Kick-off: pneumatic two-jaw parallel gripper, our size 200

A rental firm wants a heavy gripper for the robot cells that it hires out to machine shops. Its units move between customers, get bolted on in a hurry, run at full line pressure and are rarely cleaned. The firm will pay for a premium product that survives this, and can be serviced between hires. Plan for 1,000 a year.

**Performance**
- Both jaws move in step, 25 mm each, in 0.35 s.
- Grip 2,700 N at 6 bar, with the workpiece 40 mm beyond the finger faces. Supply is 2.5 to 8 bar.
- Carry 13.5 kg by friction alone, on oily steel (coefficient 0.1).
- Either jaw takes a 4,000 N pull straight out of the gripper.
- Close again within 0.05 mm; last 4 million cycles.
- IP40, at 5 to 60 °C, among dust and chips.
- At most 260 x 115 x 105 mm and 6 kg, without fingers or switches.

**What the firm already owns, and we must fit**
- Robot adapters: four holes on 130 x 70 mm, for M12 screws from the adapter or M8 screws passed through from the jaw side; 16 mm centring seats, 3 mm deep, on one diagonal. Two M5 air ports lie 76 mm apart, 41 mm forward of centre.
- Side brackets: two M10 screws across the gripper, 130 mm apart and 34 mm below the adapter, with 16 mm centring seats.
- Fingers: two M12 screws 40 mm apart, in 16 mm centring seats. The inner screws stand 76 mm apart when closed.
- G1/8 hose fittings, and a valve set that includes a pressure-holding valve.
- Position switches: 4 mm round magnetic, and flush M8 inductive rated 1.5 mm. Customers use either.

We have our own machining, grinding and assembly. Regular suppliers do castings, forgings, mouldings, sheet metal, heat treatment, plating and anodising, seals and standard parts.

The designer's answer:

**How much piston the grip needs**

I start with the grip, because it sets the size of everything else. The payload weighs 13.5 x 9.81 = 132 N. Two fingers at 1,350 N each, with friction of 0.1, hold 270 N, about twice the weight. So 2,700 N is a sensible rating, and I have to reach it at 6 bar.

Both jaws must move together, so I want one piston driving both. A wedge does this: the piston pulls it along the centre line, and two sloping hooks draw the jaws in. The other candidate is a round piston for each jaw, tied by racks and a pinion. Each would need about 1,350 / 0.9 / 0.6 = 2,500 mm², a 56 mm bore. With 35 mm of slideway and two 5 mm walls that is 101 of the 105 mm allowed, before the racks have any room. The wedge wins.

I set its slope at 45 degrees, so 25 mm of piston travel gives 25 mm at each jaw. A slope of 30 degrees to the piston's axis would multiply the force but needs 43 mm of travel. The extra 18 mm takes the height past the limit.

With greased friction of 0.1, a 45 degree wedge passes on 0.9 / 1.1 = 0.82 of the force, and the jaw's guide, with its sloping flanks, takes just over 0.1 more. About 0.71 is left. I allow 310 N for seal drag, an estimate. The piston must therefore pull 2,700 / 0.71 + 310 = 4,110 N, which is 68.5 cm² at 6 bar, plus 4.9 cm² for a 25 mm rod.

A round bore can't give that. Even 90 mm, about all that the width limit allows beside the switch slots, ends near 2,300 N of grip. I make the bore oval, 115 x 75 mm: 74.2 cm² in all, 69.3 on the closing side, and 4,156 N at 6 bar. The side-bracket holes leave 2 mm of wall at its ends, and the switch slots leave 4.7 mm at its sides, or 3.7 at the widened mouth, so there is little more to take.

The firm's valve set holds pressure after a stop, so I leave out closing springs and their height.

**Guiding jaws that get pulled and knocked**

Each jaw slides on three ribs a side, with 15 degree flanks, in matching grooves. A plain T-guide is simpler to cut, but has one shoulder a side where I have three. Jaw and groove overlap for 91 mm even when open, because the jaw then ends 0.3 mm inside the housing. The 4,000 N pull spreads over 6 ribs x 91 x 6 mm = 3,280 mm², or 1.2 MPa on average and about 2.2 MPa at the outer end, since the fingers sit 12 mm off the jaw's middle.

The jaws are case-hardening steel 16MnCr5, milled, broached, hardened and ground. The grinding is for the repeatability and for the hard use. The wedge hook is made the same way, but without broaching. Its hooks are 26 mm wide and 6 mm thick on a 14 mm web. The outer face opens the jaw and the two inner faces close it. I give 0.1 mm of play a face, so that the wedge can lean a little without binding. That play costs each jaw 0.3 mm of stroke, so the piston travels 25.3 mm.

**One block for cylinder and slideway**

The housing is 7075-T6, milled from solid. A casting would save chips, but at 1,000 a year I prefer sound metal under a hard-anodised, lapped bore. The grooves are broached. The price is that a worn bore scraps the housing.

Height is tight, so the rod's guide stands up as a boss inside the bore, and the piston has a round recess that drops over it. This gives a rod hole 10.7 mm long, of which 6.7 mm guides the rod on either side of its seal, with only 3 mm of floor between bore and wedge pocket. Closed, the wedge's base stops on that floor; open, the piston stops on the boss. Both stops bend the floor, so its roots have 2 mm radii.

The piston is also 7075, hard anodised, 11.2 mm thick. A round X-ring stretches into its oval groove. Nitrile suits 5 to 60 °C, so all the seals are nitrile.

The cover is a milled 7075 plate, 8.7 mm thick. It carries only air: at 8 bar about 6,200 N, or 1.6 kN on each of four M6 screws. I sink it 0.3 mm below the mounting face, so the adapter bears on the housing even when the cover bows. Its front and rear screws stand differently, and the gasket's two ears differ, so neither can go in the wrong way round between hires.

**Air and switches**

Port A opens and port B closes. Each G1/8 side port joins an M5 port under the adapter through a 5 mm drilling, and all ports leave the factory plugged. A stroke sweeps 74 cm² x 2.53 cm = 187 cm³. A third, small port lets purge air or grease into the slideway.

There are no cables in the gripper. Magnetic switches slide into slots at front and rear and see two magnets in the piston. Inductive switches sit in slit clamps above the jaws and see a steel cam on each jaw, one set for closed and the other for open. A ledge in the housing stops the switch 0.8 mm from the cam, inside its 1.5 mm rating, so a customer can't push it into the moving part. Until a switch is fitted, an 8 mm aluminium dummy fills each clamp.

A 2 mm stainless sheet covers the gap between the jaws. It lies 0.3 mm behind the finger faces. A plate of the same sheet closes each jaw's outer end. Without it there would be a gap 21 mm wide and 2 mm high above the cam holder, with the cam's slot over it. The plate has a tab in that slot and leaves 0.4 mm all round. Two M3 screws hold it, and it comes off for setting the cam.

**Putting it together**

1. Rod seal into the housing.
2. Cams, holders and end plates onto the jaws; jaws greased and slid in from both ends, left wide open.
3. Wedge in from the jaw side, rod first; the hooks draw the jaws home. Then the cover sheet, which keeps the wedge in.
4. O-ring into the rod's end, piston in from the top, its M10 screw to 35 N m.
5. Cover with gasket, then clamps with their dummies, plugs, sleeves and port seals.

Cover and piston come off from the top for a new piston seal. The rod seal needs the wedge out as well.

**Against the memo**

- Stroke: met. The stops give the piston 25.3 mm, and the play in the hooks takes 0.2 x 1.41 = 0.28 mm of it at each jaw, which leaves 25.0 mm. The rod's tapered end still stops short of the seal, and the wedge 0.3 mm short of the cover sheet.
- Stroke time of 0.35 s: to be tested.
- Grip: (4,156 - 310) x 0.71 = 2,730 N, only 1 percent in hand. To be tested. It falls as the grease ages, so I ask for new grease every 2 million cycles. The 1 percent won't last that long: the wedge must slope a few degrees nearer the piston's axis, and 11 mm of height is free for that.
- Payload: to be tested with the grip. At 6 bar the factor is 2 at rest, and less when the robot accelerates; 10 m/s² upward uses it up, so the buyer must state the robots' acceleration. At 2.5 bar the grip is only about (1,730 - 310) x 0.71 = 1,010 N, too little for 13.5 kg, and the load could fall. So a pressure switch, set to 6 bar, comes in the box. It goes between the holding valve and port B, and the manual lets the robot lift that load only while the switch signals.
- 4,000 N pull: met, at about 2.2 MPa on the ribs and under 10 MPa in bending at the roots of the housing's teeth between them, where thick 7075 yields above 350 MPa.
- 2.5 to 8 bar: to be tested. With the jaws fully open at 8 bar I estimate 280 MPa at the root of a jaw's lip, and twice that if one jaw does all the gripping. The steel's core yields near 600 MPa, so the lip's fatigue life must be worked out before release.
- Repeatability and 4 million cycles: to be tested, above all the 3 mm floor that takes both stops. Its stress under their impacts has to be calculated first.
- IP40: met. The gaps into the slideway are about 0.4 mm at the end plates and no wider round the jaws and the cover sheet, against the 1 mm that IP40 allows. That holds only while a switch or its dummy fills each clamp, because the hole below is 7.2 mm wide. The slideway's ends have no wipers, so finer dust still gets in. The cylinder is sealed, and purge air keeps out much of the dust.
- Temperature: met. Nitrile stands about -30 to 100 °C, and steel jaw and aluminium slideway part by under 0.02 mm, less than their play.
- Size: met, 234 x 103 x 93.5 mm over plug heads and sleeves. With the jaws open, their end plates make it 238 mm long, of the 260 x 115 x 105 mm allowed.
- Mass: met. The pieces add up to about 5.0 kg, inside the 6 kg limit and the 5.4 kg that I allow.
- Adapters, brackets, fingers, hoses and magnetic switches: met. Mounting holes are on 130 x 70 mm, M5 ports 76 mm apart and 41 mm forward, M10 holes 130 mm apart and 34 mm down, finger holes 40 mm apart and 76 mm across. Sleeves stand 2.5 mm into the 3 mm seats, side ports are G1/8 and switch slots 4.2 mm.
- Inductive switches: they fit, but are to be tested with the aluminium ledge against their faces.
- Cost: not costed.

One more weak spot matters for hire. The cam's clamping screw takes only 0.5 N m before its small holder is near its limit, so that torque stands in the service sheet.

design.py (build123d, millimetres) builds the pieces and their assembly, and ends with product, the parts list, where each made piece names the folder of its shop programs. Its other words: bodies: what moves as one, the first standing still; joins: how the copies of a body hold; joints: a tree, each at 0 in the pose drawn; stops: copies that meet at the end of a range; couples: gears, screws, belts and cables; order: each copy with the way it comes from, and how far; show: about six seconds of the product at work; stands: false if it is held, hung or bolted down; mounted: what a wall, door or bench holds; carries: the load of its use; yearly: how many are made in a year; spec: the ratings, loads, sizes and flows of such a product; aside: pushed off its place meanwhile; drives: what moves each axis; tools: tool points with their payload. Part 1 of 2:

FILE: design.py
"""Pneumatic two-jaw parallel gripper, size 200, long stroke; drawn closed, jaws down.

X is the jaw travel, the ports face -Y, and Z runs from the finger faces to the mounting face.
Housing, jaw, wedge hook, piston, cover and gasket are built round the point where the piston's
axis meets the plane of the finger faces.
"""
import math

from build123d import *


# Metric threads: pitch, tap drill, clearance hole
PITCH = {3: 0.5, 5: 0.8, 6: 1, 10: 1.5, 12: 1.75}
TAP_DRILL = {3: 2.5, 5: 4.2, 6: 5, 10: 8.5, 12: 10.2}
CLEARANCE = {3: 3.4, 6: 6.6, 10: 11}
CAP_HEAD = {3: (5.5, 3, 2.5), 6: (10, 4, 4)}  # ISO 4762 M3 and DIN 7984 M6: head, its height, key
SUNK_HEAD = {3: (6.72, 2), 10: (22.4, 6)}  # ISO 10642: head, key
M3_SINK = 6.8  # countersink for ISO 10642 M3
M3_HEAD_D, M3_HEAD_H = 6, 3  # counterbore for ISO 4762 M3
LEAD_IN, EDGE = 0.5, 0.3
CARBIDE_POINT, HSS_POINT = 140, 118

# Housing
LENGTH, WIDTH, HEIGHT = 234, 100, 91
FACE_Z, STEP_Z, NECK_L = 1, 53, 154
BEVEL, CORNER_L = 7, 14.5

# Multi-tooth slideway
CHANNEL_W, FLOOR_Z = 34, 35.5
RIBS, RIB_Z, RIB_PITCH = 3, 15.5, 8
GROOVE_MOUTH, GROOVE_DEPTH, GROOVE_R, FLANK_ANGLE = 5.6, 7, 0.4, 15
TOOTH_R, MOUTH_CHAMFER = 0.6, 0.4
JAW_ROOT_R = 0.5  # at the ribs, the step and the cam pocket
FLANK_PLAY, SIDE_PLAY, TIP_PLAY, FLOOR_PLAY = 0.04, 0.15, 0.4, 0.2
CAM_SLOT_W, CAM_SLOT_DEPTH = 8, 2
RIB_ZS = [RIB_Z + k * RIB_PITCH for k in range(RIBS)]
FLANK_SLOPE = math.tan(math.radians(FLANK_ANGLE))

# Cylinder: 74 cm2, or 4450 N opening and 4160 N closing at 6 bar
BORE_L, BORE_W, BORE_FLOOR_T = 115, 75, 3
STROKE = 25.3  # 25 at each jaw, and what the play in the hooks takes
ROD_HOLE_D, ROD_PLAY, ROD_GUIDE_L, BOSS_D = 25, 0.06, 10.7, 36
STOP_ROOT_R = 2  # at the rod boss and the wedge's pocket, where both end stops bend the bore's floor
ROD_SEAL, ROD_GROOVE_D, ROD_GROOVE_W = 2.62, 29.5, 3  # AS568-120 X-ring
ROD_LAND = 6.2  # between wedge and seal, where the side load of a grip by one jaw bears
BORE_LEAD, BORE_LEAD_ANGLE = 1, 20  # the mouth is 77 wide, the piston's seal 75.9
ROD_LEAD, ROD_LEAD_ANGLE = 0.8, 30
OVAL_SPAN = BORE_L - BORE_W
MOUTH_W = BORE_W + 2 * BORE_LEAD
BORE_LEAD_L = BORE_LEAD / math.tan(math.radians(BORE_LEAD_ANGLE))
ROD_LEAD_L = ROD_LEAD / math.tan(math.radians(ROD_LEAD_ANGLE))

# Cylinder cover and gasket
COVER_L, COVER_RECESS, COVER_GAP, COVER_SET_BACK = 112, 9, 0.5, 0.3
COVER_SUNK = 0.3  # the adapter bears on the housing; the cover carries only air, and bows 0.16 at 8 bar
NOTCH_W, NOTCH_DEPTH, NOTCH_R = 22, 8, 7
BULGE_R, BULGE_BLEND, WAIST, WAIST_Y = 43.5, 10, 2.5, 24
BULGE_PLAY = 0.1  # the two bulges pilot the cover in its recess
FRONT_SCREW, REAR_SCREW = (48, -36), (45, 39)  # unlike, so that the cover goes on one way only
COVER_SCREW_L, COVER_THREAD = 12, 9.5
COVER_BORE_D, COVER_BORE_DEPTH = 11, 4.2  # for DIN 7984 M6
GASKET_T, GASKET_W = 2, 2.5  # pressed sheet, within 0.15; squeezed 25 %, and 10 % at the worst tolerances and 8 bar
GASKET_GROOVE_W, GASKET_GROOVE_DEPTH = 4, 1.5  # the gasket lies snug against the outer wall, which backs it
EAR_A_R, EAR_B_R = 5, 7  # unlike, so that the gasket goes in one way only
EAR_B_ROOM, EAR_B_HOLE_D = 1, 6  # the closed ear spreads in its pocket, and leaves passage B open
EAR_BLEND, AIR_SLOT_BLEND = 3, 1
COVER_Z, COVER_TOP_Z = HEIGHT - COVER_RECESS, HEIGHT - COVER_SUNK
COVER_T = COVER_TOP_Z - COVER_Z
GASKET_OUTER_W = MOUTH_W + 2 * GASKET_W

# Air
PORT_X, PORT_Z = 41, 69
PORT_D, PORT_PITCH, PORT_DRILL = 9.728, 0.907, 8.8  # ISO 228 G1/8
PORT_THREAD, PORT_DEPTH, PURGE_THREAD, PLUG_L = 9.4, 10.8, 7, 8
PLUG_D, PLUG_HEAD, PLUG_KEY, PLUG_SOCKET, PLUG_SOCKET_LEAD = 14, 3, 5, 5, 0.8  # DIN 908
PLUG_GROOVE_D, PLUG_GROOVE_DEPTH, PLUG_SEAL = 12.8, 0.8, 1
PASSAGE_D, PASSAGE_X, PASSAGE_Y = 5, 38, -41
UNDERCUT_D, UNDERCUT_H, UNDERCUT_REACH = 32, 3, 9
AIR_GROOVE_W, AIR_GROOVE_DEPTH, AIR_GROOVE_L = 5, 3, 14
DIRECT_SEAT_D, DIRECT_SEAT_DEPTH, DIRECT_SEAL = 8.2, 0.9, 1.5  # M5 direct ports, O-ring 5 x 1.5
PURGE_Z = RIB_ZS[1]  # M5

# Mounting holes: M12 from the base or M8 passed through, on 130 x 70; M10 passed through sideways
MOUNT_X, MOUNT_Y, MOUNT_BORE_D = 65, 35, 14.5
MOUNT_BORE_Z, MOUNT_THREAD, END_THREAD = 43, 22, 8
SEAT_D, SEAT_DEPTH = 16, 4  # H7 seats for centring sleeves
SLEEVE_BORE, SLEEVE_L, SLEEVE_PLAY = 13, 6.5, 0.02
CROSS_Z, CROSS_D, CROSS_BORE_D, CROSS_BORE_DEPTH = 57, 11, 17, 23
END_HOLE_Y, END_HOLE_Z = 30, 37.5  # M5

# Sensor groove with two C-slots for 4 mm magnetic switches, which slide in past the cover's notch
GROOVE_W, GROOVE_FLOOR, GROOVE_END_Z, GROOVE_END_R = 12, 3.5, 29.5, 5
SLOT_X, SLOT_D, SLOT_MOUTH, SLOT_END_Z = 2.8, 4.2, 3.2, 32
SLOT_BORE_Z, SLOT_MOUTH_DEPTH, SLOT_FLOOR_R = 40.5, 7.7, 1.5  # the undercut ends below the magnets' travel, short of the slot's end
SLOT_CLEAR = 0.2  # of the notch's floor
SLOT_Y = WIDTH / 2 - NOTCH_DEPTH + SLOT_CLEAR + SLOT_D / 2

# Cover sheet
SHEET, SHEET_R, SHEET_SCREWS, SHEET_GAP = 55, 6, 42, 0.2
SHEET_T, SHEET_POCKET, SHEET_HOLE_D, SHEET_THREAD = 2, 1.3, 4, 7.5
SHEET_Z = FACE_Z + SHEET_POCKET - SHEET_T

# Base jaw
JAW_OUT, JAW_STEP_X = 91.5, 28.5
FINGER_X, FINGER_PITCH = 38, 40  # M12
JAW_IN, JAW_STEP_Z, FINGER_THREAD = 0.5, 2.6, 19
JAW_W, JAW_H = CHANNEL_W - 2 * SIDE_PLAY, FLOOR_Z - FLOOR_PLAY
RIB_TIP_Y = CHANNEL_W / 2 + GROOVE_DEPTH - TIP_PLAY
FINGER_XS = [FINGER_X, FINGER_X + FINGER_PITCH]

# Wedge hook, and its T-slot in the jaw
WEDGE_ANGLE, WEDGE_H, WEDGE_W, WEB_W = 45, 13.7, 26, 14
WEDGE_TOP_X, WEDGE_TIP_X, HOOK_T, HOOK_GAP = 27.8, 39.5, 6, 12
HOOK_ROOT_R, SLOT_ROOT_R, ROD_ROOT_R = 1, 1, 1
HOOK_PLAY = 0.1  # a face: the wedge can lean as far as rod and piston let it, without binding
WEDGE_SIDE_PLAY, LIP_PLAY = 0.25, 0.5
TOE_LAND, LIP_LAND, LAND_CUT_W = 1, 0.7, 3  # the hooks' toes and the jaws' lips end in a land
WEDGE_POCKET_L, WEDGE_POCKET_W, WEDGE_POCKET_R = 88, 32, 5.5
ROD_THREAD, PILOT_D, PILOT_L, PILOT_PLAY, SOCKET_R = 16.5, 15, 3, 0.04, 0.5
ROD_RING_D, ROD_RING, ROD_RING_ROOM = 11, 2, 1.5
NECK_W = WEB_W + 2 * HOOK_ROOT_R
ROOM_W = WEDGE_W + 2 * WEDGE_SIDE_PLAY
WEDGE_SLOPE = math.tan(math.radians(WEDGE_ANGLE))
WEDGE_TOP_Z = JAW_STEP_Z + STROKE
WEDGE_BASE_Z = WEDGE_TOP_Z + WEDGE_H  # closed, the wedge stops here on the floor of its pocket
JAW_STROKE = round(STROKE * WEDGE_SLOPE, 2)  # with the hooks in the middle of their play, which really takes 0.28 of it
ROD_D = ROD_HOLE_D - ROD_PLAY
BORE_END_Z, BOSS_Z = WEDGE_BASE_Z + BORE_FLOOR_T, WEDGE_BASE_Z + ROD_GUIDE_L
ROD_GROOVE_Z = WEDGE_BASE_Z + ROD_LAND + ROD_GROOVE_W / 2
ROD_END_Z = BOSS_Z + STROKE
ROD_SOCKET_Z = ROD_END_Z - PILOT_L - ROD_RING_ROOM

# Piston
PISTON_T, PISTON_PLAY, END_GAP, HUB_GAP = 11.2, 0.1, 0.5, 0.4
PISTON_SEAL, SEAL_GROOVE_DEPTH, SEAL_GROOVE_W = 3.53, 3, 4.2  # AS568-239 X-ring, squeezed 12 %
RECESS_D, RECESS_R, HUB_D, HUB_T, HUB_POCKET_D = 38, 1, 46, 6.5, 48
PISTON_SINK_D, PISTON_SCREW_SUNK = 22.8, 0.2  # for ISO 10642 M10
MAGNET_Y, MAGNET_D, MAGNET_H, MAGNET_SEAT_D = 29, 8, 3, 8.2
PISTON_Z = BORE_END_Z + END_GAP + STROKE
HUB_Z = ROD_END_Z + HUB_T
HUB_H = HUB_Z - PISTON_Z - PISTON_T
HUB_POCKET_DEPTH = HUB_Z + HUB_GAP - COVER_Z
SEAL_Z = PISTON_Z + PISTON_T / 2
PISTON_W = BORE_W - 2 * PISTON_PLAY

# Switching cams and their holders, in a pocket in the back of each jaw
CAM_POCKET_X, CAM_POCKET_W, CAM_POCKET_DEPTH, CAM_POCKET_R = 39.5, 21, 10, 3.5
CAM_L, CAM_W, CAM_R = 8, 20.9, 1
CAM_H = CAM_POCKET_DEPTH  # the cam slides on the pocket's floor, which sets its foot's gap to the switch
FOOT_W, FOOT_H, FOOT_L, ARM_T, ARM_BLEND = 6, 1.9, 8, 1.6, 3.5
ADJUST_Y, CLAMP_Y, HOLDER_SCREW_Y, CAM_SCREW_Z = 6.5, 0, -6.6, 29.5
HOLDER_L, HOLDER_W, HOLDER_H, HOLDER_THREAD = 8, 20.9, 8.2, 7
HEAD_SLOT_X, HEAD_SLOT_Y, HEAD_SLOT_W, HEAD_SLOT_R = 1.5, 2.5, 3.1, 1.3
CAM_SCREW_L, CAM_CLOSED_X, CAM_OPEN_X = 45, 82, 51  # each switches 1 before its end of the stroke, and can be set past it
CAM_POCKET_Z = JAW_H - CAM_POCKET_DEPTH
HOLDER_X = JAW_OUT - HOLDER_L

# End plates, which close the gap over the cam holders and come off for setting the cams
PLATE_T, PLATE_GAP, PLATE_Z, PLATE_SCREW_Y, PLATE_SCREW_Z = 2, 0.4, 15, 12, 20
PLATE_W = CHANNEL_W - 2 * PLATE_GAP

# Brackets for flush M8 inductive switches to IEC 60947-5-2, rated distance 1.5
SENSOR_X, SENSOR_D, SENSOR_HOLE_D = 83, 8, 8.5
SENSOR_STOP_D, SENSOR_STOP_Z = 7.2, 38  # the ledge that holds the switch 0.8 off the cam's foot
BRACKET_T, BRACKET_L, BRACKET_H, BRACKET_R, BRACKET_SLIT = 12, 14, 19, 1, 1
BRACKET_POCKET_L, BRACKET_POCKET_DEPTH, BRACKET_PLAY = 20, 2, 0.2
BRACKET_SCREW_Y, CLAMP_SCREW_Z, FIXING_SCREW_Z, FIXING_SEAT, FIXING_THREAD = 9, 6.5, 14, 4, 7.5
DUMMY_D, DUMMY_L = 7.98, 35  # fills the clamp and the hole below it until a switch is fitted
BRACKET_Z = STEP_Z - BRACKET_POCKET_DEPTH

SIDES = (1, -1)
ON_BASE = (Align.CENTER, Align.CENTER, Align.MIN)
UP, DOWN = (0, 0, 1), (0, 0, -1)
MOUNTS = [(sx * MOUNT_X, sy * MOUNT_Y) for sx in SIDES for sy in SIDES]
SLEEVES = [(s * MOUNT_X, s * MOUNT_Y) for s in SIDES]
COVER_SCREWS = [(s * x, y) for s in SIDES for x, y in (FRONT_SCREW, REAR_SCREW)]
SHEET_HOLES = [(sx * SHEET_SCREWS / 2, sy * SHEET_SCREWS / 2) for sx in SIDES for sy in SIDES]
PASSAGE_A, PASSAGE_B = (-PASSAGE_X, PASSAGE_Y), (PASSAGE_X, PASSAGE_Y)
EARS = [(PASSAGE_A, EAR_A_R), (PASSAGE_B, EAR_B_R)]
GASKET_EARS = [(PASSAGE_A, EAR_A_R), (PASSAGE_B, EAR_B_R - EAR_B_ROOM)]
PASSAGE_ANGLE = math.degrees(math.atan2(PASSAGE_Y, PASSAGE_X - OVAL_SPAN / 2))
PASSAGE_R = math.hypot(PASSAGE_Y, PASSAGE_X - OVAL_SPAN / 2)


def toward_passage(radius, side=1):
    """The point at this radius from the centre of the bore's round end, on the line to that side's air passage."""
    angle = math.radians(PASSAGE_ANGLE)
    return side * (OVAL_SPAN / 2 + radius * math.cos(angle)), radius * math.sin(angle)


def slope_x(z, inward=0.0):
    """X of the hook's outer face at height z, or of a parallel face that lies so far further in."""
    return WEDGE_TOP_X + (z - WEDGE_TOP_Z) * WEDGE_SLOPE - inward / math.cos(math.radians(WEDGE_ANGLE))


def tap_drill_depth(size, thread):
    """A blind hole is drilled two pitches deeper than its thread."""
    return thread + 2 * PITCH[size]


def hole(at, along, d, depth, lead_in=0.0, point=None):
    """Cuts a hole from its mouth, with a 45 degree lead-in, and a flat floor or a drill's point of this angle."""
    mouth = Plane(at, z_dir=along)
    with Locations(mouth):
        Cylinder(d / 2, depth, align=ON_BASE, mode=Mode.SUBTRACT)
        if lead_in:
            Cone(d / 2 + lead_in, d / 2, lead_in, align=ON_BASE, mode=Mode.SUBTRACT)
    if point:
        with Locations(mouth.offset(depth)):
            Cone(d / 2, 0, d / 2 / math.tan(math.radians(point / 2)), align=ON_BASE, mode=Mode.SUBTRACT)


def tapped_hole(at, along, size, thread):
    hole(at, along, TAP_DRILL[size], tap_drill_depth(size, thread), point=CARBIDE_POINT)
    hole(at, along, size, thread)


def oval(width, z):
    """The bore's outline at another width and height."""
    with BuildSketch(Plane.XY.offset(z)) as sketch:
        SlotCenterToCenter(OVAL_SPAN, width)
    return sketch.sketch


def hook_slot_section():
    """The T-slot, as (y, inward from the hook's outer face): room for the hook, for its web, and for the wedge's centre rib."""
    from_below = (Align.CENTER, Align.MIN)
    with BuildSketch() as sketch:
        with Locations((0, -HOOK_PLAY)):
            RectangleRounded(ROOM_W, HOOK_T + 2 * HOOK_PLAY, SLOT_ROOT_R, align=from_below)
        with Locations((0, HOOK_T)):
            Rectangle(NECK_W + 2 * WEDGE_SIDE_PLAY, HOOK_GAP, align=from_below)
        with Locations((0, HOOK_T + HOOK_GAP - LIP_PLAY)):
            RectangleRounded(ROOM_W, HOOK_GAP, SLOT_ROOT_R, align=from_below)
    return sketch.sketch


def land_cuts():
    """Height and depth of the two cuts in the jaw's inner end that blunt the lips and the edge of the slot's outer face."""
    lip_z = (JAW_IN + LIP_LAND - slope_x(0, HOOK_T + HOOK_PLAY)) / WEDGE_SLOPE
    return (lip_z - LAND_CUT_W / 2, LIP_LAND), (JAW_STEP_Z, slope_x(JAW_STEP_Z + LIP_LAND, -HOOK_PLAY) - JAW_IN)


def top_land_x():
    """Middle of the cut in the jaw's back that blunts the lips' other end."""
    return slope_x(JAW_H - LIP_LAND, HOOK_T + HOOK_PLAY) + LAND_CUT_W / 2


def hook_back():
    """The hook's inner face, from its blunt toe to the wedge's base, as (x, z)."""
    toe = slope_x(WEDGE_TOP_Z + TOE_LAND, HOOK_T)
    return [(toe, WEDGE_TOP_Z), (toe, WEDGE_TOP_Z + TOE_LAND), (slope_x(WEDGE_BASE_Z, HOOK_T), WEDGE_BASE_Z)]


def hook_front():
    """The hook's outer face and its tip, as (x, z)."""
    return [(WEDGE_TOP_X, WEDGE_TOP_Z), (WEDGE_TIP_X, WEDGE_TOP_Z + (WEDGE_TIP_X - WEDGE_TOP_X) / WEDGE_SLOPE), (WEDGE_TIP_X, WEDGE_BASE_Z)]


def guide_section():
    """The channel with its six grooves, as (y, z)."""
    wall, bottom = CHANNEL_W / 2, CHANNEL_W / 2 + GROOVE_DEPTH
    wide, narrow = GROOVE_MOUTH / 2, GROOVE_MOUTH / 2 - GROOVE_DEPTH * FLANK_SLOPE
    half = [(wall, 0), *(p for z in RIB_ZS for p in ((wall, z - wide), (bottom, z - narrow), (bottom, z + narrow), (wall, z + wide))), (wall, FLOOR_Z)]
    with BuildSketch() as sketch:
        Polygon(*half, *((-y, z) for y, z in reversed(half)), align=None)
        fillet(sketch.vertices().filter_by(lambda v: abs(v.X) > bottom - GROOVE_R), GROOVE_R)
        fillet(sketch.vertices().filter_by(lambda v: abs(v.X) < wall + TOOTH_R and 0 < v.Y < FLOOR_Z), TOOTH_R)
    return sketch.sketch


def rib_half_width(y):
    """Half the thickness of a jaw's rib at this distance from the middle."""
    return GROOVE_MOUTH / 2 - FLANK_PLAY - (y - CHANNEL_W / 2) * FLANK_SLOPE


def jaw_section():
    """A jaw with three ribs a side, as (y, z)."""
    side = JAW_W / 2
    root, tip = rib_half_width(side), rib_half_width(RIB_TIP_Y)
    half = [(side, 0), *(p for z in RIB_ZS for p in ((side, z - root), (RIB_TIP_Y, z - tip), (RIB_TIP_Y, z + tip), (side, z + root))), (side, JAW_H)]
    with BuildSketch() as sketch:
        Polygon(*half, *((-y, z) for y, z in reversed(half)), align=None)
        fillet(sketch.vertices().filter_by(lambda v: abs(v.X) < side + JAW_ROOT_R and 0 < v.Y < JAW_H - EDGE), JAW_ROOT_R)
    return sketch.sketch


def cover_outline(gap=0.0, play=0.0):
    """The cover's plan, waisted at the mounting holes and bulged round the bore; with gap and play, the housing's recess."""
    end = COVER_L / 2 + gap
    half = [(end, -WIDTH / 2), (end - WAIST, -WAIST_Y), (end - WAIST, WAIST_Y), (end, WIDTH / 2)]
    with BuildSketch() as sketch:
        Polygon(*half, *((-x, -y) for x, y in half), align=None)
        SlotCenterToCenter(OVAL_SPAN, 2 * (BULGE_R + play))
        fillet(sketch.vertices().filter_by(lambda v: 1 < abs(v.Y) < MOUNT_Y), BULGE_BLEND - gap)
    return sketch.sketch


def notched_cover_outline():
    with BuildSketch() as sketch:
        add(cover_outline())
        Rectangle(NECK_L, WIDTH - 2 * COVER_SET_BACK, mode=Mode.INTERSECT)
        with Locations((0, WIDTH / 2), (0, -WIDTH / 2)):
            RectangleRounded(NOTCH_W, 2 * NOTCH_DEPTH, NOTCH_R, mode=Mode.SUBTRACT)
    return sketch.sketch


def gasket_outline(ears=EARS):
    """A filled oval with an ear at each air passage: the outline of the groove's outer wall or, with its own ears, of the gasket."""
    with BuildSketch() as sketch:
        SlotCenterToCenter(OVAL_SPAN, GASKET_OUTER_W)
        for at, radius in ears:
            with Locations(at):
                Circle(radius)
        fillet(sketch.vertices().filter_by(lambda v: any(math.dist((v.X, v.Y), at) < radius + 1 for at, radius in ears)), EAR_BLEND)
    return sketch.sketch


def gasket_groove():
    with BuildSketch() as sketch:
        add(gasket_outline())
        SlotCenterToCenter(OVAL_SPAN, GASKET_OUTER_W - 2 * GASKET_GROOVE_W, mode=Mode.SUBTRACT)
    return sketch.sketch


def air_groove():
    """The way from passage A into the bore, through cover and gasket."""
    with BuildSketch() as sketch:
        SlotCenterPoint(toward_passage(PASSAGE_R - AIR_GROOVE_L / 2, -1), PASSAGE_A, AIR_GROOVE_W)
    return sketch.sketch


def gasket_window():
    with BuildSketch() as sketch:
        SlotCenterToCenter(OVAL_SPAN, MOUTH_W)
        add(air_groove())
        mouth = toward_passage(MOUTH_W / 2, -1)
        fillet(sketch.vertices().sort_by_distance(mouth)[:2], AIR_SLOT_BLEND)
    return sketch.sketch


def housing_plan():
    with BuildSketch() as sketch:
        half = [(LENGTH / 2 - CORNER_L, -WIDTH / 2), (LENGTH / 2, BEVEL - WIDTH / 2), (LENGTH / 2, WIDTH / 2 - BEVEL), (LENGTH / 2 - CORNER_L, WIDTH / 2)]
        Polygon(*half, *((-x, -y) for x, y in half), align=None)
    return sketch.sketch


def bracket_outline():
    with BuildSketch() as sketch:
        Circle(BRACKET_T / 2)
        Rectangle(BRACKET_T, BRACKET_L, align=(Align.CENTER, Align.MIN))
        fillet(sketch.vertices().group_by(Axis.Y)[-1], BRACKET_R)
    return sketch.sketch


def x_ring_section(cord, plane):
    """Four lobes, with a hollow in each side."""
    lobe = cord / 5
    with BuildSketch(plane) as sketch:
        RectangleRounded(cord, cord, lobe)
        with PolarLocations(cord * 0.7, 4):
            Circle(cord * 0.3, mode=Mode.SUBTRACT)
    return sketch.sketch


def in_slideway_mouth(edge):
    at = edge.center()
    return abs(at.X) > LENGTH / 2 - 0.01 and abs(at.Y) < END_HOLE_Y and FACE_Z + 1 < at.Z < STEP_Z - 1


def slot_mouth():
    """What opens a switch slot, with a round floor."""
    with BuildPart() as part:
        with BuildSketch():
            SlotCenterToCenter(HEIGHT - SLOT_END_Z, SLOT_MOUTH)
        extrude(amount=SLOT_MOUTH_DEPTH)
        fillet(part.edges().group_by(Axis.Z)[-1], SLOT_FLOOR_R)
    return part.part


def make_housing():
    mouth = slot_mouth()
    with BuildPart() as part:
        # Guide body and neck
        extrude(Plane.XY.offset(FACE_Z) * housing_plan(), STEP_Z - FACE_Z, dir=UP)
        with Locations((0, 0, STEP_Z)):
            Box(NECK_L, WIDTH, HEIGHT - STEP_Z, align=ON_BASE)
        with BuildSketch(Plane.YZ):
            for s in SIDES:
                Polygon((s * WIDTH / 2, FACE_Z), (s * (WIDTH / 2 - BEVEL), FACE_Z), (s * WIDTH / 2, FACE_Z + BEVEL), align=None)
        extrude(amount=LENGTH / 2, both=True, mode=Mode.SUBTRACT)

        # Slideway and cam slot with their chamfered mouths, and the pockets for wedge and cover sheet
        extrude(Plane.YZ * guide_section(), LENGTH / 2, both=True, mode=Mode.SUBTRACT)
        with Locations((0, 0, FLOOR_Z)):
            Box(LENGTH, CAM_SLOT_W, CAM_SLOT_DEPTH, align=ON_BASE, mode=Mode.SUBTRACT)
        chamfer(part.edges().filter_by(in_slideway_mouth), MOUTH_CHAMFER)
        with BuildSketch(Plane.XY.offset(FLOOR_Z)):
            RectangleRounded(WEDGE_POCKET_L, WEDGE_POCKET_W, WEDGE_POCKET_R)
        extrude(amount=WEDGE_BASE_Z - FLOOR_Z, mode=Mode.SUBTRACT)
        fillet(part.edges().filter_by_position(Axis.Z, WEDGE_BASE_Z - 0.01, WEDGE_BASE_Z + 0.01), STOP_ROOT_R)
        with BuildSketch(Plane.XY.offset(FACE_Z)):
            RectangleRounded(SHEET + 2 * SHEET_GAP, SHEET + 2 * SHEET_GAP, SHEET_R + SHEET_GAP)
        extrude(amount=SHEET_POCKET, mode=Mode.SUBTRACT)
        for x, y in SHEET_HOLES:
            tapped_hole((x, y, FACE_Z + SHEET_POCKET), UP, 3, SHEET_THREAD)

        # Cover recess, oval bore with its lead-in, and the rod boss with its seal groove
        extrude(Plane.XY.offset(COVER_Z) * cover_outline(COVER_GAP, BULGE_PLAY), COVER_RECESS, dir=UP, mode=Mode.SUBTRACT)
        extrude(oval(BORE_W, BORE_END_Z), COVER_Z - BORE_END_Z, mode=Mode.SUBTRACT)
        extrude(oval(BORE_W, COVER_Z - BORE_LEAD_L), BORE_LEAD_L, taper=-BORE_LEAD_ANGLE, mode=Mode.SUBTRACT)
        with Locations((0, 0, BORE_END_Z)):
            Cylinder(BOSS_D / 2, BOSS_Z - BORE_END_Z, align=ON_BASE)
        fillet(part.edges().sort_by_distance((0, BOSS_D / 2, BORE_END_Z))[0], STOP_ROOT_R)
        hole((0, 0, WEDGE_BASE_Z), UP, ROD_HOLE_D, ROD_GUIDE_L, ROD_ROOT_R)
        with Locations((0, 0, ROD_GROOVE_Z)):
            Cylinder(ROD_GROOVE_D / 2, ROD_GROOVE_W, mode=Mode.SUBTRACT)
        for x, y in COVER_SCREWS:
            tapped_hole((x, y, COVER_Z), DOWN, 6, COVER_THREAD)

        # Air: A runs up to the cover, B down to an undercut at the bore's end, the purge port into the slideway
        for s in SIDES:
            hole((s * PORT_X, -WIDTH / 2, PORT_Z), (0, 1, 0), PORT_DRILL, PORT_DEPTH, point=CARBIDE_POINT)
            hole((s * PORT_X, -WIDTH / 2, PORT_Z), (0, 1, 0), PORT_D, PORT_THREAD)
        hole((*PASSAGE_A, COVER_Z), DOWN, PASSAGE_D, COVER_Z - PORT_Z + PASSAGE_D / 2, point=CARBIDE_POINT)
        hole((*PASSAGE_B, COVER_Z), DOWN, PASSAGE_D, COVER_Z - BORE_END_Z - UNDERCUT_H / 2, point=CARBIDE_POINT)
        hole((*toward_passage(BORE_W / 2 + UNDERCUT_REACH - UNDERCUT_D / 2), BORE_END_Z), UP, UNDERCUT_D, UNDERCUT_H)
        hole((0, -WIDTH / 2, PURGE_Z), (0, 1, 0), TAP_DRILL[5], (WIDTH - CHANNEL_W) / 2)
        hole((0, -WIDTH / 2, PURGE_Z), (0, 1, 0), 5, PURGE_THREAD)

        # Mounting holes, upright and across
        for x, y in MOUNTS:
            hole((x, y, FACE_Z), UP, MOUNT_BORE_D, MOUNT_BORE_Z - FACE_Z)
            hole((x, y, HEIGHT), DOWN, TAP_DRILL[12], HEIGHT - MOUNT_BORE_Z)
            hole((x, y, HEIGHT), DOWN, 12, MOUNT_THREAD)
        for x, y in SLEEVES:
            hole((x, y, HEIGHT), DOWN, SEAT_D, SEAT_DEPTH, EDGE)
        for s in SIDES:
            hole((s * MOUNT_X, -WIDTH / 2, CROSS_Z), (0, 1, 0), CROSS_D, WIDTH)
            hole((s * MOUNT_X, -WIDTH / 2, CROSS_Z), (0, 1, 0), CROSS_BORE_D, CROSS_BORE_DEPTH)
            hole((s * MOUNT_X, WIDTH / 2, CROSS_Z), (0, -1, 0), SEAT_D, SEAT_DEPTH, EDGE)

        # Sensor grooves
        for s in SIDES:
            with BuildSketch(Plane.XZ.offset(s * WIDTH / 2)):
                with Locations((0, GROOVE_END_Z)):
                    RectangleRounded(GROOVE_W, HEIGHT - GROOVE_END_Z, GROOVE_END_R, align=(Align.CENTER, Align.MIN))
            extrude(amount=-s * GROOVE_FLOOR, mode=Mode.SUBTRACT)
            for x in (-SLOT_X, SLOT_X):
                hole((x, -s * SLOT_Y, COVER_Z), DOWN, SLOT_D, COVER_Z - SLOT_BORE_Z, point=HSS_POINT)
                with Locations(Plane((x, -s * WIDTH / 2, (SLOT_END_Z + HEIGHT) / 2), x_dir=UP, z_dir=(0, s, 0))):
                    add(mouth, mode=Mode.SUBTRACT)

        # Each end: two M5 holes for a dust cover, which must clear the open jaws' end plates, 1.8 beyond the housing; and the sensor bracket's pocket, bore and thread
        for s in SIDES:
            for y in (-END_HOLE_Y, END_HOLE_Y):
                tapped_hole((s * LENGTH / 2, y, END_HOLE_Z), (-s, 0, 0), 5, END_THREAD)
            with BuildSketch(Plane.XY.offset(BRACKET_Z)):
                with Locations((s * (SENSOR_X + BRACKET_PLAY / 2), s * (BRACKET_POCKET_L - BRACKET_T / 2) / 2)):
                    SlotCenterToCenter(BRACKET_POCKET_L - BRACKET_T / 2 + BRACKET_PLAY, BRACKET_T + BRACKET_PLAY, rotation=90)
            extrude(amount=BRACKET_POCKET_DEPTH, mode=Mode.SUBTRACT)
            hole((s * SENSOR_X, 0, BRACKET_Z), DOWN, SENSOR_HOLE_D, BRACKET_Z - SENSOR_STOP_Z)
            hole((s * SENSOR_X, 0, BRACKET_Z), DOWN, SENSOR_STOP_D, BRACKET_Z - FLOOR_Z)
            tapped_hole((s * NECK_L / 2, s * BRACKET_SCREW_Y, BRACKET_Z + FIXING_SCREW_Z), (-s, 0, 0), 3, FIXING_THREAD)
    return part.part


def make_base_jaw():
    inner_end = Plane.YZ.offset(JAW_IN)
    across_slot = Plane((slope_x(0), 0, 0), x_dir=(0, 1, 0), z_dir=(WEDGE_SLOPE, 0, 1))
    with BuildPart() as part:
        extrude(inner_end * jaw_section(), JAW_OUT - JAW_IN, dir=(1, 0, 0))

        # Lead-in on the end that enters the slideway
        chamfer(part.faces().sort_by(Axis.X)[0].edges().filter_by(lambda e: abs(e.center().Y) > JAW_W / 4), LEAD_IN)

        # Step that passes under the cover sheet, and the broken edge of the finger face
        Box(JAW_STEP_X, CHANNEL_W, JAW_STEP_Z, align=(Align.MIN, Align.CENTER, Align.MIN), mode=Mode.SUBTRACT)
        fillet(part.edges().filter_by(Axis.Y).sort_by_distance((JAW_STEP_X, 0, JAW_STEP_Z))[0], JAW_ROOT_R)
        chamfer(part.faces().sort_by(Axis.Z)[0].edges(), EDGE)

        # Oblique T-slot, and the lands that blunt its edges and lead the hook in
        extrude(across_slot * hook_slot_section(), JAW_OUT, dir=across_slot.z_dir, mode=Mode.SUBTRACT)
        for z, depth in land_cuts():
            with BuildSketch(inner_end):
                with Locations((0, z)):
                    SlotOverall(WEDGE_W, LAND_CUT_W)
            extrude(amount=depth, mode=Mode.SUBTRACT)
        with BuildSketch(Plane.XY.offset(JAW_H)):
            with Locations((top_land_x(), 0)):
                SlotOverall(WEDGE_W, LAND_CUT_W, rotation=90)
        extrude(amount=-LIP_LAND, mode=Mode.SUBTRACT)

        # Finger holes
        for x in FINGER_XS:
            tapped_hole((x, 0, 0), UP, 12, FINGER_THREAD)
            hole((x, 0, 0), UP, SEAT_D, SEAT_DEPTH, EDGE)

        # Pocket for the switching cam, open at the outer end
        with BuildSketch(Plane.XY.offset(CAM_POCKET_Z)):
            with Locations((CAM_POCKET_X, 0)):
                RectangleRounded(JAW_OUT, CAM_POCKET_W, CAM_POCKET_R, align=(Align.MIN, Align.CENTER))
        extrude(amount=CAM_POCKET_DEPTH, mode=Mode.SUBTRACT)
        floor = part.edges().filter_by_position(Axis.Z, CAM_POCKET_Z - 0.01, CAM_POCKET_Z + 0.01)
        fillet(floor.filter_by(lambda e: e.center().X < HOLDER_X and abs(e.center().Y) < JAW_W / 2 - 1), JAW_ROOT_R)
        tapped_hole((HOLDER_X + HOLDER_L / 2, HOLDER_SCREW_Y, CAM_POCKET_Z), DOWN, 3, HOLDER_THREAD)

        # Threads for the end plate
        for y in (PLATE_SCREW_Y, -PLATE_SCREW_Y):
            tapped_hole((JAW_OUT, y, PLATE_SCREW_Z), (-1, 0, 0), 3, SHEET_THREAD)
    return part.part


def make_wedge_hook():
    half = hook_front()
    with BuildPart() as part:
        # Roof-shaped head; four oblique grooves leave two hooks, their web and the centre rib
        with BuildSketch(Plane.XZ):
            Polygon(*half, *((-x, z) for x, z in reversed(half)), align=None)
        extrude(amount=WEDGE_W / 2, both=True)
        for s in SIDES:
            with BuildSketch(Plane.XZ.offset(s * WEB_W / 2)):
                Polygon(*hook_back(), *((slope_x(z, HOOK_T + HOOK_GAP), z) for z in (WEDGE_BASE_Z, WEDGE_TOP_Z)), align=None)
                mirror(about=Plane.YZ)
            extrude(amount=s * WEDGE_W, mode=Mode.SUBTRACT)
        roots = part.edges().filter_by(lambda e: abs(abs(e.center().Y) - WEB_W / 2) < 0.01 and WEDGE_TOP_Z + EDGE < e.center().Z < WEDGE_BASE_Z - EDGE)
        fillet(roots, HOOK_ROOT_R)

        # Lead-in all round each side of a hook; it also clears the T-slot's root radius
        sides = part.faces().filter_by(Plane.XZ).filter_by(lambda f: abs(f.center().Y) > NECK_W / 2 and abs(f.center().X) > ROD_D / 2)
        chamfer(sides.edges(), LEAD_IN)

        # Rod, with a root radius that runs out on the head's sides, and a lead-in for its seal
        rod = ROD_D / 2
        with BuildSketch(Plane.XZ):
            with BuildLine():
                outline = Polyline((rod + ROD_ROOT_R, WEDGE_BASE_Z), (0, WEDGE_BASE_Z), (0, ROD_END_Z), (rod - ROD_LEAD, ROD_END_Z), (rod, ROD_END_Z - ROD_LEAD_L), (rod, WEDGE_BASE_Z + ROD_ROOT_R))
                RadiusArc(outline @ 0, outline @ 1, ROD_ROOT_R)
            make_face()
        revolve(axis=Axis.Z)
        Box(2 * WEDGE_POCKET_L, WEDGE_W, HEIGHT, align=ON_BASE, mode=Mode.INTERSECT)

        # Socket for the piston's pilot and O-ring, and the piston screw's thread
        hole((0, 0, ROD_END_Z), DOWN, PILOT_D, ROD_END_Z - ROD_SOCKET_Z, LEAD_IN)
        fillet(part.edges().filter_by_position(Axis.Z, ROD_SOCKET_Z - 0.01, ROD_SOCKET_Z + 0.01), SOCKET_R)
        tapped_hole((0, 0, ROD_SOCKET_Z), DOWN, 10, ROD_THREAD)
    return part.part


def make_piston():
    with BuildPart() as part:
        extrude(oval(PISTON_W, PISTON_Z), PISTON_T)
        chamfer(part.edges().filter_by(Plane.XY), LEAD_IN)
        with BuildSketch(Plane.XY.offset(SEAL_Z)):
            SlotCenterToCenter(OVAL_SPAN, BORE_W)
            SlotCenterToCenter(OVAL_SPAN, PISTON_W - 2 * SEAL_GROOVE_DEPTH, mode=Mode.SUBTRACT)
        extrude(amount=SEAL_GROOVE_W / 2, both=True, mode=Mode.SUBTRACT)

        # Hub and recess; open, the floor of the recess stops on the rod boss
        with Locations((0, 0, PISTON_Z + PISTON_T)):
            Cylinder(HUB_D / 2, HUB_H, align=ON_BASE)
        hole((0, 0, PISTON_Z), UP, RECESS_D, ROD_END_Z - PISTON_Z, LEAD_IN)
        fillet(part.edges().filter_by_position(Axis.Z, ROD_END_Z - 0.01, ROD_END_Z + 0.01), RECESS_R)

        # Pilot that centres the piston in the rod's end, the screw's countersunk hole, and the magnets' pockets
        with Locations((0, 0, ROD_END_Z - PILOT_L)):
            Cylinder((PILOT_D - PILOT_PLAY) / 2, PILOT_L, align=ON_BASE)
        hole((0, 0, HUB_Z), DOWN, CLEARANCE[10], HUB_T + PILOT_L, (PISTON_SINK_D - CLEARANCE[10]) / 2)
        for s in SIDES:
            hole((0, s * MAGNET_Y, PISTON_Z), UP, MAGNET_SEAT_D, MAGNET_H)
    return part.part


def make_cylinder_cover():
    with BuildPart() as part:
        extrude(Plane.XY.offset(COVER_Z) * notched_cover_outline(), COVER_T, dir=UP)
        chamfer(part.edges().filter_by(Plane.XY), EDGE)

        # Inner face: gasket groove, room for the piston's hub, and the groove that lets air A into the bore
        extrude(Plane.XY.offset(COVER_Z) * gasket_groove(), GASKET_GROOVE_DEPTH, dir=UP, mode=Mode.SUBTRACT)
        hole((0, 0, COVER_Z), UP, HUB_POCKET_D, HUB_POCKET_DEPTH)
        extrude(Plane.XY.offset(COVER_Z) * air_groove(), AIR_GROOVE_DEPTH, dir=UP, mode=Mode.SUBTRACT)

        # Direct ports and screw holes
        for x, y in (PASSAGE_A, PASSAGE_B):
            hole((x, y, COVER_TOP_Z), DOWN, 5, COVER_T)
            hole((x, y, COVER_TOP_Z), DOWN, DIRECT_SEAT_D, DIRECT_SEAT_DEPTH)
        for x, y in COVER_SCREWS:
            hole((x, y, COVER_TOP_Z), DOWN, CLEARANCE[6], COVER_T)
            hole((x, y, COVER_TOP_Z), DOWN, COVER_BORE_D, COVER_BORE_DEPTH)
    return part.part


def make_gasket():
    with BuildPart() as part:
        with BuildSketch(Plane.XY.offset(COVER_Z)):
            add(gasket_outline(GASKET_EARS))
            add(gasket_window(), mode=Mode.SUBTRACT)
            with Locations(PASSAGE_B):
                Circle(EAR_B_HOLE_D / 2, mode=Mode.SUBTRACT)
        extrude(amount=GASKET_T, dir=UP)
    return part.part


def make_cover_sheet():
    with BuildPart() as part:
        with BuildSketch():
            RectangleRounded(SHEET, SHEET, SHEET_R)
        extrude(amount=SHEET_T)
        for x, y in SHEET_HOLES:
            hole((x, y, 0), UP, SHEET_HOLE_D, SHEET_T, (M3_SINK - SHEET_HOLE_D) / 2)
    return part.part


def make_end_plate():
    """The origin lies in the middle of the inner face, level with the finger faces. The tab closes the housing's cam slot."""
    with BuildPart() as part:
        with BuildSketch(Plane.YZ):
            with Locations((0, PLATE_Z)):
                Rectangle(PLATE_W, FLOOR_Z - PLATE_GAP - PLATE_Z, align=(Align.CENTER, Align.MIN))
                Rectangle(CAM_SLOT_W - 2 * PLATE_GAP, FLOOR_Z + CAM_SLOT_DEPTH - PLATE_GAP - PLATE_Z, align=(Align.CENTER, Align.MIN))
        extrude(amount=PLATE_T)
        for y in (PLATE_SCREW_Y, -PLATE_SCREW_Y):
            hole((PLATE_T, y, PLATE_SCREW_Z), (-1, 0, 0), SHEET_HOLE_D, PLATE_T, (M3_SINK - SHEET_HOLE_D) / 2)
    return part.part


def make_switching_cam():
    """The origin lies in the middle of the outer face, level with the screws. The foot runs in the housing's cam slot, on an arm that passes over the holder."""
    top = JAW_H - CAM_SCREW_Z
    with BuildPart() as part:
        with BuildSketch(Plane.XY.offset(top)):
            RectangleRounded(CAM_L, CAM_W, CAM_R, align=(Align.MAX, Align.CENTER))
        extrude(amount=-CAM_H)
        chamfer(part.edges().group_by(Axis.Z)[0], LEAD_IN)
        with BuildSketch(Plane.XY.offset(top)) as arm:
            RectangleRounded(CAM_L, CAM_W, CAM_R, align=(Align.MAX, Align.CENTER))
            Rectangle(FOOT_L, FOOT_W, align=(Align.MIN, Align.CENTER))
            fillet(arm.vertices().sort_by_distance((0, 0))[:2], ARM_BLEND)
        extrude(amount=-ARM_T)
        with Locations((0, 0, top)):
            Box(FOOT_L, FOOT_W, FOOT_H, align=(Align.MIN, Align.CENTER, Align.MIN))
        for y in (ADJUST_Y, CLAMP_Y):
            hole((0, y, 0), (-1, 0, 0), 3, CAM_L)
    return part.part


def make_cam_holder():
    """The origin lies in the middle of the inner face, level with the screws.

    The adjusting screw's head is captive in a slot that the jaw closes, so it drives the cam both ways while the clamping screw is slack.
    The clamping screw then draws the cam against it and locks it.
    """
    base = CAM_POCKET_Z - CAM_SCREW_Z
    with BuildPart() as part:
        with Locations((0, 0, base)):
            Box(HOLDER_L, HOLDER_W, HOLDER_H, align=(Align.MIN, Align.CENTER, Align.MIN))
        chamfer(part.edges().filter_by(Axis.X).group_by(Axis.Z)[0], LEAD_IN)
        for y in (ADJUST_Y, CLAMP_Y):
            hole((0, y, 0), (1, 0, 0), CLEARANCE[3], HOLDER_L)
        with BuildSketch(Plane.XY.offset(base)):
            with Locations((HEAD_SLOT_X, HEAD_SLOT_Y)):
                RectangleRounded(HEAD_SLOT_W, HOLDER_W, HEAD_SLOT_R, align=(Align.MIN, Align.MIN))
        extrude(amount=M3_HEAD_D / 2 - base, mode=Mode.SUBTRACT)
        with Locations((0, ADJUST_Y, 0)):
            Box(HEAD_SLOT_X, CLEARANCE[3], -base, align=(Align.MIN, Align.CENTER, Align.MAX), mode=Mode.SUBTRACT)
        hole((HOLDER_L, CLAMP_Y, 0), (-1, 0, 0), M3_HEAD_D, M3_HEAD_H)
        for d, depth in ((CLEARANCE[3], HOLDER_H), (M3_HEAD_D, M3_HEAD_H)):
            hole((HOLDER_L / 2, HOLDER_SCREW_Y, base + HOLDER_H), DOWN, d, depth)
    return part.part


def make_sensor_bracket():
    """A slit clamp round the switch's axis: the upper screw holds its inner half to the neck, the lower one draws the slit shut."""
    outer, inward = BRACKET_T / 2, (-1, 0, 0)
    with BuildPart() as part:
        extrude(bracket_outline(), BRACKET_H, dir=UP)
        hole((0, 0, 0), UP, SENSOR_D, BRACKET_H)
        Box(BRACKET_SLIT, BRACKET_L, BRACKET_H, align=(Align.CENTER, Align.MIN, Align.MIN), mode=Mode.SUBTRACT)
        clamp, fixing = (outer, BRACKET_SCREW_Y, CLAMP_SCREW_Z), (outer, BRACKET_SCREW_Y, FIXING_SCREW_Z)
        hole(clamp, inward, 3, BRACKET_T)
        hole(clamp, inward, CLEARANCE[3], outer)
        hole(clamp, inward, M3_HEAD_D, M3_HEAD_H)
        hole(fixing, inward, CLEARANCE[3], BRACKET_T)
        hole(fixing, inward, M3_HEAD_D, BRACKET_T - FIXING_SEAT)
    return part.part


def make_switch_dummy():
    with BuildPart() as part:
        Cylinder(DUMMY_D / 2, DUMMY_L, align=ON_BASE)
        chamfer(part.edges().group_by(Axis.Z)[-1], LEAD_IN)
    return part.part


def make_centring_sleeve():
    with BuildPart() as part:
        Cylinder((SEAT_D - SLEEVE_PLAY) / 2, SLEEVE_L, align=ON_BASE)
        chamfer(part.edges().filter_by(GeomType.CIRCLE), LEAD_IN)
        hole((0, 0, 0), UP, SLEEVE_BORE, SLEEVE_L)
    return part.part


def make_piston_seal():
    radius = PISTON_W / 2 - SEAL_GROOVE_DEPTH + PISTON_SEAL / 2
    with BuildPart() as part:
        for s in SIDES:
            extrude(x_ring_section(PISTON_SEAL, Plane((0, s * radius, 0), z_dir=(1, 0, 0))), OVAL_SPAN / 2, both=True)
            revolve(x_ring_section(PISTON_SEAL, Plane((s * OVAL_SPAN / 2, -s * radius, 0), z_dir=(1, 0, 0))), Axis((s * OVAL_SPAN / 2, 0, 0), UP), 180)
    return part.part


def make_rod_seal():
    with BuildPart() as part:
        revolve(x_ring_section(ROD_SEAL, Plane((0, (ROD_GROOVE_D - ROD_SEAL) / 2, 0), z_dir=(1, 0, 0))), Axis.Z)
    return part.part


def key_socket(z, across_flats, depth):
    with BuildSketch(Plane.XY.offset(z)) as sketch:
        RegularPolygon(across_flats / 2, 6, major_radius=False)
    extrude(sketch.sketch, -depth, mode=Mode.SUBTRACT)


def make_port_plug():
    with BuildPart() as part:
        Cylinder(PLUG_D / 2, PLUG_HEAD, align=ON_BASE)
        chamfer(part.edges().group_by(Axis.Z)[-1], EDGE)
        hole((0, 0, 0), UP, PLUG_GROOVE_D, PLUG_GROOVE_DEPTH)
        with Locations((0, 0, -PLUG_L)):
            Cylinder(PORT_D / 2, PLUG_L + PLUG_GROOVE_DEPTH, align=ON_BASE)
        chamfer(part.edges().group_by(Axis.Z)[0], LEAD_IN)
        key_socket(PLUG_HEAD, PLUG_KEY, PLUG_SOCKET)
        hole((0, 0, PLUG_HEAD), DOWN, PLUG_KEY, PLUG_SOCKET_LEAD, PLUG_SOCKET_LEAD)
    return part.part


def make_cap_screw(size, length):
    head_d, head_h, key = CAP_HEAD[size]
    with BuildPart() as part:
        Cylinder(head_d / 2, head_h, align=ON_BASE)
        chamfer(part.edges().group_by(Axis.Z)[-1], size / 10)
        with Locations((0, 0, -length)):
            Cylinder(size / 2, length, align=ON_BASE)
        chamfer(part.edges().group_by(Axis.Z)[0], size / 10)
        key_socket(head_h, key, size / 2)
    return part.part


def make_sunk_screw(size, length):
    head_d, key = SUNK_HEAD[size]
    head = (head_d - size) / 2
    with BuildPart() as part:
        with Locations((0, 0, -length)):
            Cylinder(size / 2, length, align=ON_BASE)
        chamfer(part.edges().group_by(Axis.Z)[0], size / 10)
        with Locations((0, 0, -head)):
            Cone(size / 2, head_d / 2, head, align=ON_BASE)
        key_socket(0, key, 0.4 * size)
    return part.part


def make_m5_plug():
    """ISO 4026 M5 x 5."""
    with BuildPart() as part:
        with Locations((0, 0, -5)):
            Cylinder(2.5, 5, align=ON_BASE)
        chamfer(part.edges().filter_by(GeomType.CIRCLE), LEAD_IN)
        key_socket(0, 2.5, 2)
    return part.part


def make_o_ring(bore, cord):
    with BuildPart() as part:
        Torus((bore + cord) / 2, cord / 2)
    return part.part


def make_magnet():
    with BuildPart() as part:
        Cylinder(MAGNET_D / 2, MAGNET_H, align=ON_BASE)
    return part.part

if __name__ == "__main__":
    jaw, cam, holder, bracket = make_base_jaw(), make_switching_cam(), make_cam_holder(), make_sensor_bracket()
    sleeve, plug, m5_plug, magnet = make_centring_sleeve(), make_port_plug(), make_m5_plug(), make_magnet()
    long_screw, cover_screw = make_cap_screw(3, CAM_SCREW_L), make_cap_screw(6, COVER_SCREW_L)
    bracket_screw, clamp_screw = make_cap_screw(3, 10), make_cap_screw(3, 8)
    sheet_screw, holder_screw = make_sunk_screw(3, 8), make_cap_screw(3, 10)
    end_plate, dummy = make_end_plate(), make_switch_dummy()
    plug_seal, direct_seal = make_o_ring(10, PLUG_SEAL), make_o_ring(5, DIRECT_SEAL)
    ENDS = [Location(), Rot(0, 0, 180)]
    OUTWARD, FORWARD, DOWNWARD = Rot(0, 90, 0), Rot(90, 0, 0), Rot(180, 0, 0)
    SUNK = (M3_SINK - SUNK_HEAD[3][0]) / 2
    assembly = Compound(children=[
        Location() * make_housing(),  # Housing-1
        *[end * jaw for end in ENDS],  # Base jaw
        Location() * make_wedge_hook(),  # Wedge hook-1
        Location() * make_piston(),  # Piston-1
        Pos(0, 0, HUB_Z - PISTON_SCREW_SUNK) * make_sunk_screw(10, 25),  # Piston screw-1
        Pos(0, 0, SEAL_Z) * make_piston_seal(),  # Piston seal-1
        Pos(0, 0, ROD_GROOVE_Z) * make_rod_seal(),  # Rod seal-1
        Pos(0, 0, ROD_SOCKET_Z + ROD_RING_ROOM / 2) * make_o_ring(ROD_RING_D, ROD_RING),  # Rod end seal-1
        *[Pos(0, s * MAGNET_Y, PISTON_Z) * magnet for s in SIDES],  # Magnet
        Location() * make_gasket(),  # Gasket-1
        Location() * make_cylinder_cover(),  # Cylinder cover-1
        *[Pos(x, y, COVER_TOP_Z - COVER_BORE_DEPTH) * cover_screw for x, y in COVER_SCREWS],  # Cover screw
        *[Pos(x, y, COVER_TOP_Z - DIRECT_SEAT_DEPTH + DIRECT_SEAL / 2) * direct_seal for x, y in (PASSAGE_A, PASSAGE_B)],  # Direct port seal
        *[Pos(x, y, COVER_TOP_Z - DIRECT_SEAT_DEPTH) * m5_plug for x, y in (PASSAGE_A, PASSAGE_B)],  # Direct port plug
        Pos(0, 0, SHEET_Z) * make_cover_sheet(),  # Cover sheet-1
        *[Pos(x, y, SHEET_Z + SUNK) * DOWNWARD * sheet_screw for x, y in SHEET_HOLES],  # Sheet screw
        *[end * Pos(x, 0, CAM_SCREW_Z) * cam for end, x in zip(ENDS, (CAM_OPEN_X, CAM_CLOSED_X))],  # Switching cam
        *[end * Pos(HOLDER_X, 0, CAM_SCREW_Z) * holder for end in ENDS],  # Cam holder
        *[end * Pos(HOLDER_X + HEAD_SLOT_X + HEAD_SLOT_W - M3_HEAD_H, ADJUST_Y, CAM_SCREW_Z) * OUTWARD * long_screw for end in ENDS],  # Cam adjusting screw
        *[end * Pos(JAW_OUT - M3_HEAD_H, CLAMP_Y, CAM_SCREW_Z) * OUTWARD * long_screw for end in ENDS],  # Cam clamping screw
        *[end * Pos(HOLDER_X + HOLDER_L / 2, HOLDER_SCREW_Y, CAM_POCKET_Z + HOLDER_H - M3_HEAD_H) * holder_screw for end in ENDS],  # Holder screw
        *[end * Pos(JAW_OUT, 0, 0) * end_plate for end in ENDS],  # End plate
        *[end * Pos(JAW_OUT + PLATE_T - SUNK, y, PLATE_SCREW_Z) * OUTWARD * sheet_screw for end in ENDS for y in (PLATE_SCREW_Y, -PLATE_SCREW_Y)],  # End plate screw
        *[end * Pos(SENSOR_X, 0, BRACKET_Z) * bracket for end in ENDS],  # Sensor bracket
        *[end * Pos(SENSOR_X, 0, SENSOR_STOP_Z) * dummy for end in ENDS],  # Switch dummy
        *[end * Pos(NECK_L / 2 + FIXING_SEAT, BRACKET_SCREW_Y, BRACKET_Z + FIXING_SCREW_Z) * OUTWARD * bracket_screw for end in ENDS],  # Bracket screw
        *[end * Pos(SENSOR_X + BRACKET_T / 2 - M3_HEAD_H, BRACKET_SCREW_Y, BRACKET_Z + CLAMP_SCREW_Z) * OUTWARD * clamp_screw for end in ENDS],  # Sensor clamp screw
        *[Pos(-s * PORT_X, -WIDTH / 2, PORT_Z) * FORWARD * plug for s in SIDES],  # Port plug
        *[Pos(-s * PORT_X, -WIDTH / 2 - PLUG_GROOVE_DEPTH / 2, PORT_Z) * FORWARD * plug_seal for s in SIDES],  # Plug seal
        Pos(0, -WIDTH / 2, PURGE_Z) * FORWARD * m5_plug,  # Purge plug-1
        *[Pos(x, y, HEIGHT - SEAT_DEPTH) * sleeve for x, y in SLEEVES],  # Centring sleeve
    ])

NOMINAL_BAR, MOST_BAR, STROKE_SECONDS = 6, 8, 0.35
GRIP_NEWTONS, PAYLOAD_KG = 2700, 13.5
FINGER_MOUNT = [FINGER_X + FINGER_PITCH / 2, 0, 0]
PISTON_AREA = OVAL_SPAN * BORE_W + math.pi * BORE_W**2 / 4
CLOSING_AREA = PISTON_AREA - math.pi * ROD_HOLE_D**2 / 4
PISTON_NEWTONS = round(CLOSING_AREA * NOMINAL_BAR / 10)
ANODISED, BRIGHT = "#a8977c anodised aluminium", "#f2f0ee stainless steel"
LONG_SCREW = {"bought": f"socket cap screw DIN 912 M3 x {CAM_SCREW_L}, 12.9, threaded to the head", "material": "alloy steel 42CrMo4", "finish": "blackened steel",
              "threads": [{"male": True, "d": 3, "pitch": PITCH[3], "from": [0, 0, 0], "to": [0, 0, -CAM_SCREW_L]}]}
PLATE_SCREWS = {n: [f"End plate screw-{2 * n - 1}", f"End plate screw-{2 * n}"] for n in (1, 2)}
JAW_COPIES = {n: [f"{piece}-{n}" for piece in ("Base jaw", "Switching cam", "Cam holder", "Cam adjusting screw", "Cam clamping screw", "Holder screw", "End plate")] + PLATE_SCREWS[n] for n in (1, 2)}


def copies(piece, count):
    return [f"{piece}-{n + 1}" for n in range(count)]


def jaw_steps(n, s):
    """The cam is built on its holder, the holder is screwed into the jaw and covered by the end plate, and the jaw, greased on its ribs and in its T-slot, slides in from its end."""
    out = [s, 0, 0]
    cam_steps = [
        {"put": [f"Cam holder-{n}"]},
        {"put": [f"Cam adjusting screw-{n}"], "from": DOWN, "travel": 10},
        {"put": [f"Switching cam-{n}"], "from": [-s, 0, 0], "travel": 55},
        {"put": [f"Cam clamping screw-{n}"], "from": out, "travel": 50},  # torqued to 0.5 N m once the cam is set
    ]
    return [
        {"group": f"jaw {n}", "steps": [
            {"put": [f"Base jaw-{n}"]},
            {"group": f"cam {n}", "steps": cam_steps},
            {"put": [f"@cam {n}"], "from": UP, "travel": 15},
            {"put": [f"Holder screw-{n}"], "from": UP, "travel": 20},
            {"put": [f"End plate-{n}"], "from": out, "travel": 10},
            {"put": PLATE_SCREWS[n], "from": out, "travel": 15},
        ]},
        {"put": [f"@jaw {n}"], "from": out, "travel": 120},
    ]


product = {
    "name": "Pneumatic two-jaw parallel gripper, size 200",
    "yearly": 1000,
    "pieces": {
        "Housing": {"folder": "housing", "material": "aluminium 7075-T6", "finish": ANODISED},
        "Base jaw": {"folder": "base_jaw", "material": "case-hardening steel 16MnCr5", "finish": "steel"},
        "Wedge hook": {"folder": "wedge_hook", "material": "case-hardening steel 16MnCr5", "finish": "steel"},
        "Piston": {"folder": "piston", "material": "aluminium 7075-T6", "finish": ANODISED},
        "Cylinder cover": {"folder": "cylinder_cover", "material": "aluminium 7075-T6", "finish": ANODISED},
        "Gasket": {"folder": "gasket", "material": "rubber NBR", "finish": "#9a4f22 rubber"},
        "Cover sheet": {"folder": "cover_sheet", "material": "stainless steel 304", "finish": BRIGHT},
        "End plate": {"folder": "end_plate", "material": "stainless steel 304", "finish": BRIGHT},
        "Switching cam": {"folder": "switching_cam", "material": "free-cutting steel 11SMnPb30", "finish": "blackened steel"},
        "Cam holder": {"folder": "cam_holder", "material": "aluminium 7075-T6", "finish": "aluminium"},
        "Sensor bracket": {"folder": "sensor_bracket", "material": "aluminium 7075-T6", "finish": "aluminium"},
        "Switch dummy": {"folder": "switch_dummy", "material": "aluminium 7075-T6", "finish": "aluminium"},
        "Centring sleeve": {"folder": "centring_sleeve", "material": "bearing steel 100Cr6", "finish": "steel"},
        "Piston seal": {"bought": "X-ring seal 91.67 x 3.53 NBR 70", "material": "rubber NBR", "finish": "black rubber"},
        "Rod seal": {"bought": "X-ring seal 25.07 x 2.62 NBR 70", "material": "rubber NBR", "finish": "black rubber"},
        "Rod end seal": {"bought": "ORING 11x2"},
        "Direct port seal": {"bought": "ORING 5x1.5"},
        "Plug seal": {"bought": "ORING 10x1"},
        "Port plug": {"bought": "hex-socket screw plug G1/8 to the sizes of DIN 908, nickel-plated, grooved for an O-ring", "material": "brass", "finish": "nickel",
                      "threads": [{"male": True, "d": PORT_D, "pitch": PORT_PITCH, "from": [0, 0, 0], "to": [0, 0, -PLUG_L]}]},
        "Purge plug": {"bought": "ISO4026 M5x5", "finish": "stainless steel"},
        "Direct port plug": {"bought": "ISO4026 M5x5", "finish": "stainless steel"},
        "Magnet": {"bought": "MAGNET 8x3"},
        "Piston screw": {"bought": "ISO10642 M10x25"},
        "Cover screw": {"bought": f"low-head socket cap screw DIN 7984 M6 x {COVER_SCREW_L}, 10.9", "material": "alloy steel 42CrMo4", "finish": "blackened steel",
                        "threads": [{"male": True, "d": 6, "pitch": PITCH[6], "from": [0, 0, 0], "to": [0, 0, -COVER_SCREW_L]}]},
        "Sheet screw": {"bought": "ISO10642 M3x8", "finish": "stainless steel"},
        "Cam adjusting screw": LONG_SCREW,
        "Cam clamping screw": LONG_SCREW,
        "Holder screw": {"bought": "ISO4762 M3x10"},
        "End plate screw": {"bought": "ISO10642 M3x8", "finish": "stainless steel"},
        "Bracket screw": {"bought": "ISO4762 M3x10"},
        "Sensor clamp screw": {"bought": "ISO4762 M3x8"},
    },
    "bodies": {
        "housing": ["Housing-1"],
        "piston": ["Piston-1", "Wedge hook-1", "Piston screw-1", "Piston seal-1", "Rod end seal-1", *copies("Magnet", 2)],
        "right jaw": JAW_COPIES[1],
        "left jaw": JAW_COPIES[2],
    },
    # Piston, cover, sheet, end plate, holder and bracket screws are locked with medium threadlocker, and the three M5 plugs are set in thread sealant
    "joins": [
        *[[magnet, "Piston-1", "glue"] for magnet in copies("Magnet", 2)],
        # Sleeves and O-rings only lie in their seats until the adapter is bolted on, which shuts them in and squeezes the rings
        *[[sleeve, "Housing-1", "rests"] for sleeve in copies("Centring sleeve", 2)],
        *[[seal, "Cylinder cover-1", "rests"] for seal in copies("Direct port seal", 2)],
        # The dummies stand on the ledges for the switches, gripped by the slit clamps
        *[[dummy, "Housing-1", "rests"] for dummy in copies("Switch dummy", 2)],
    ],
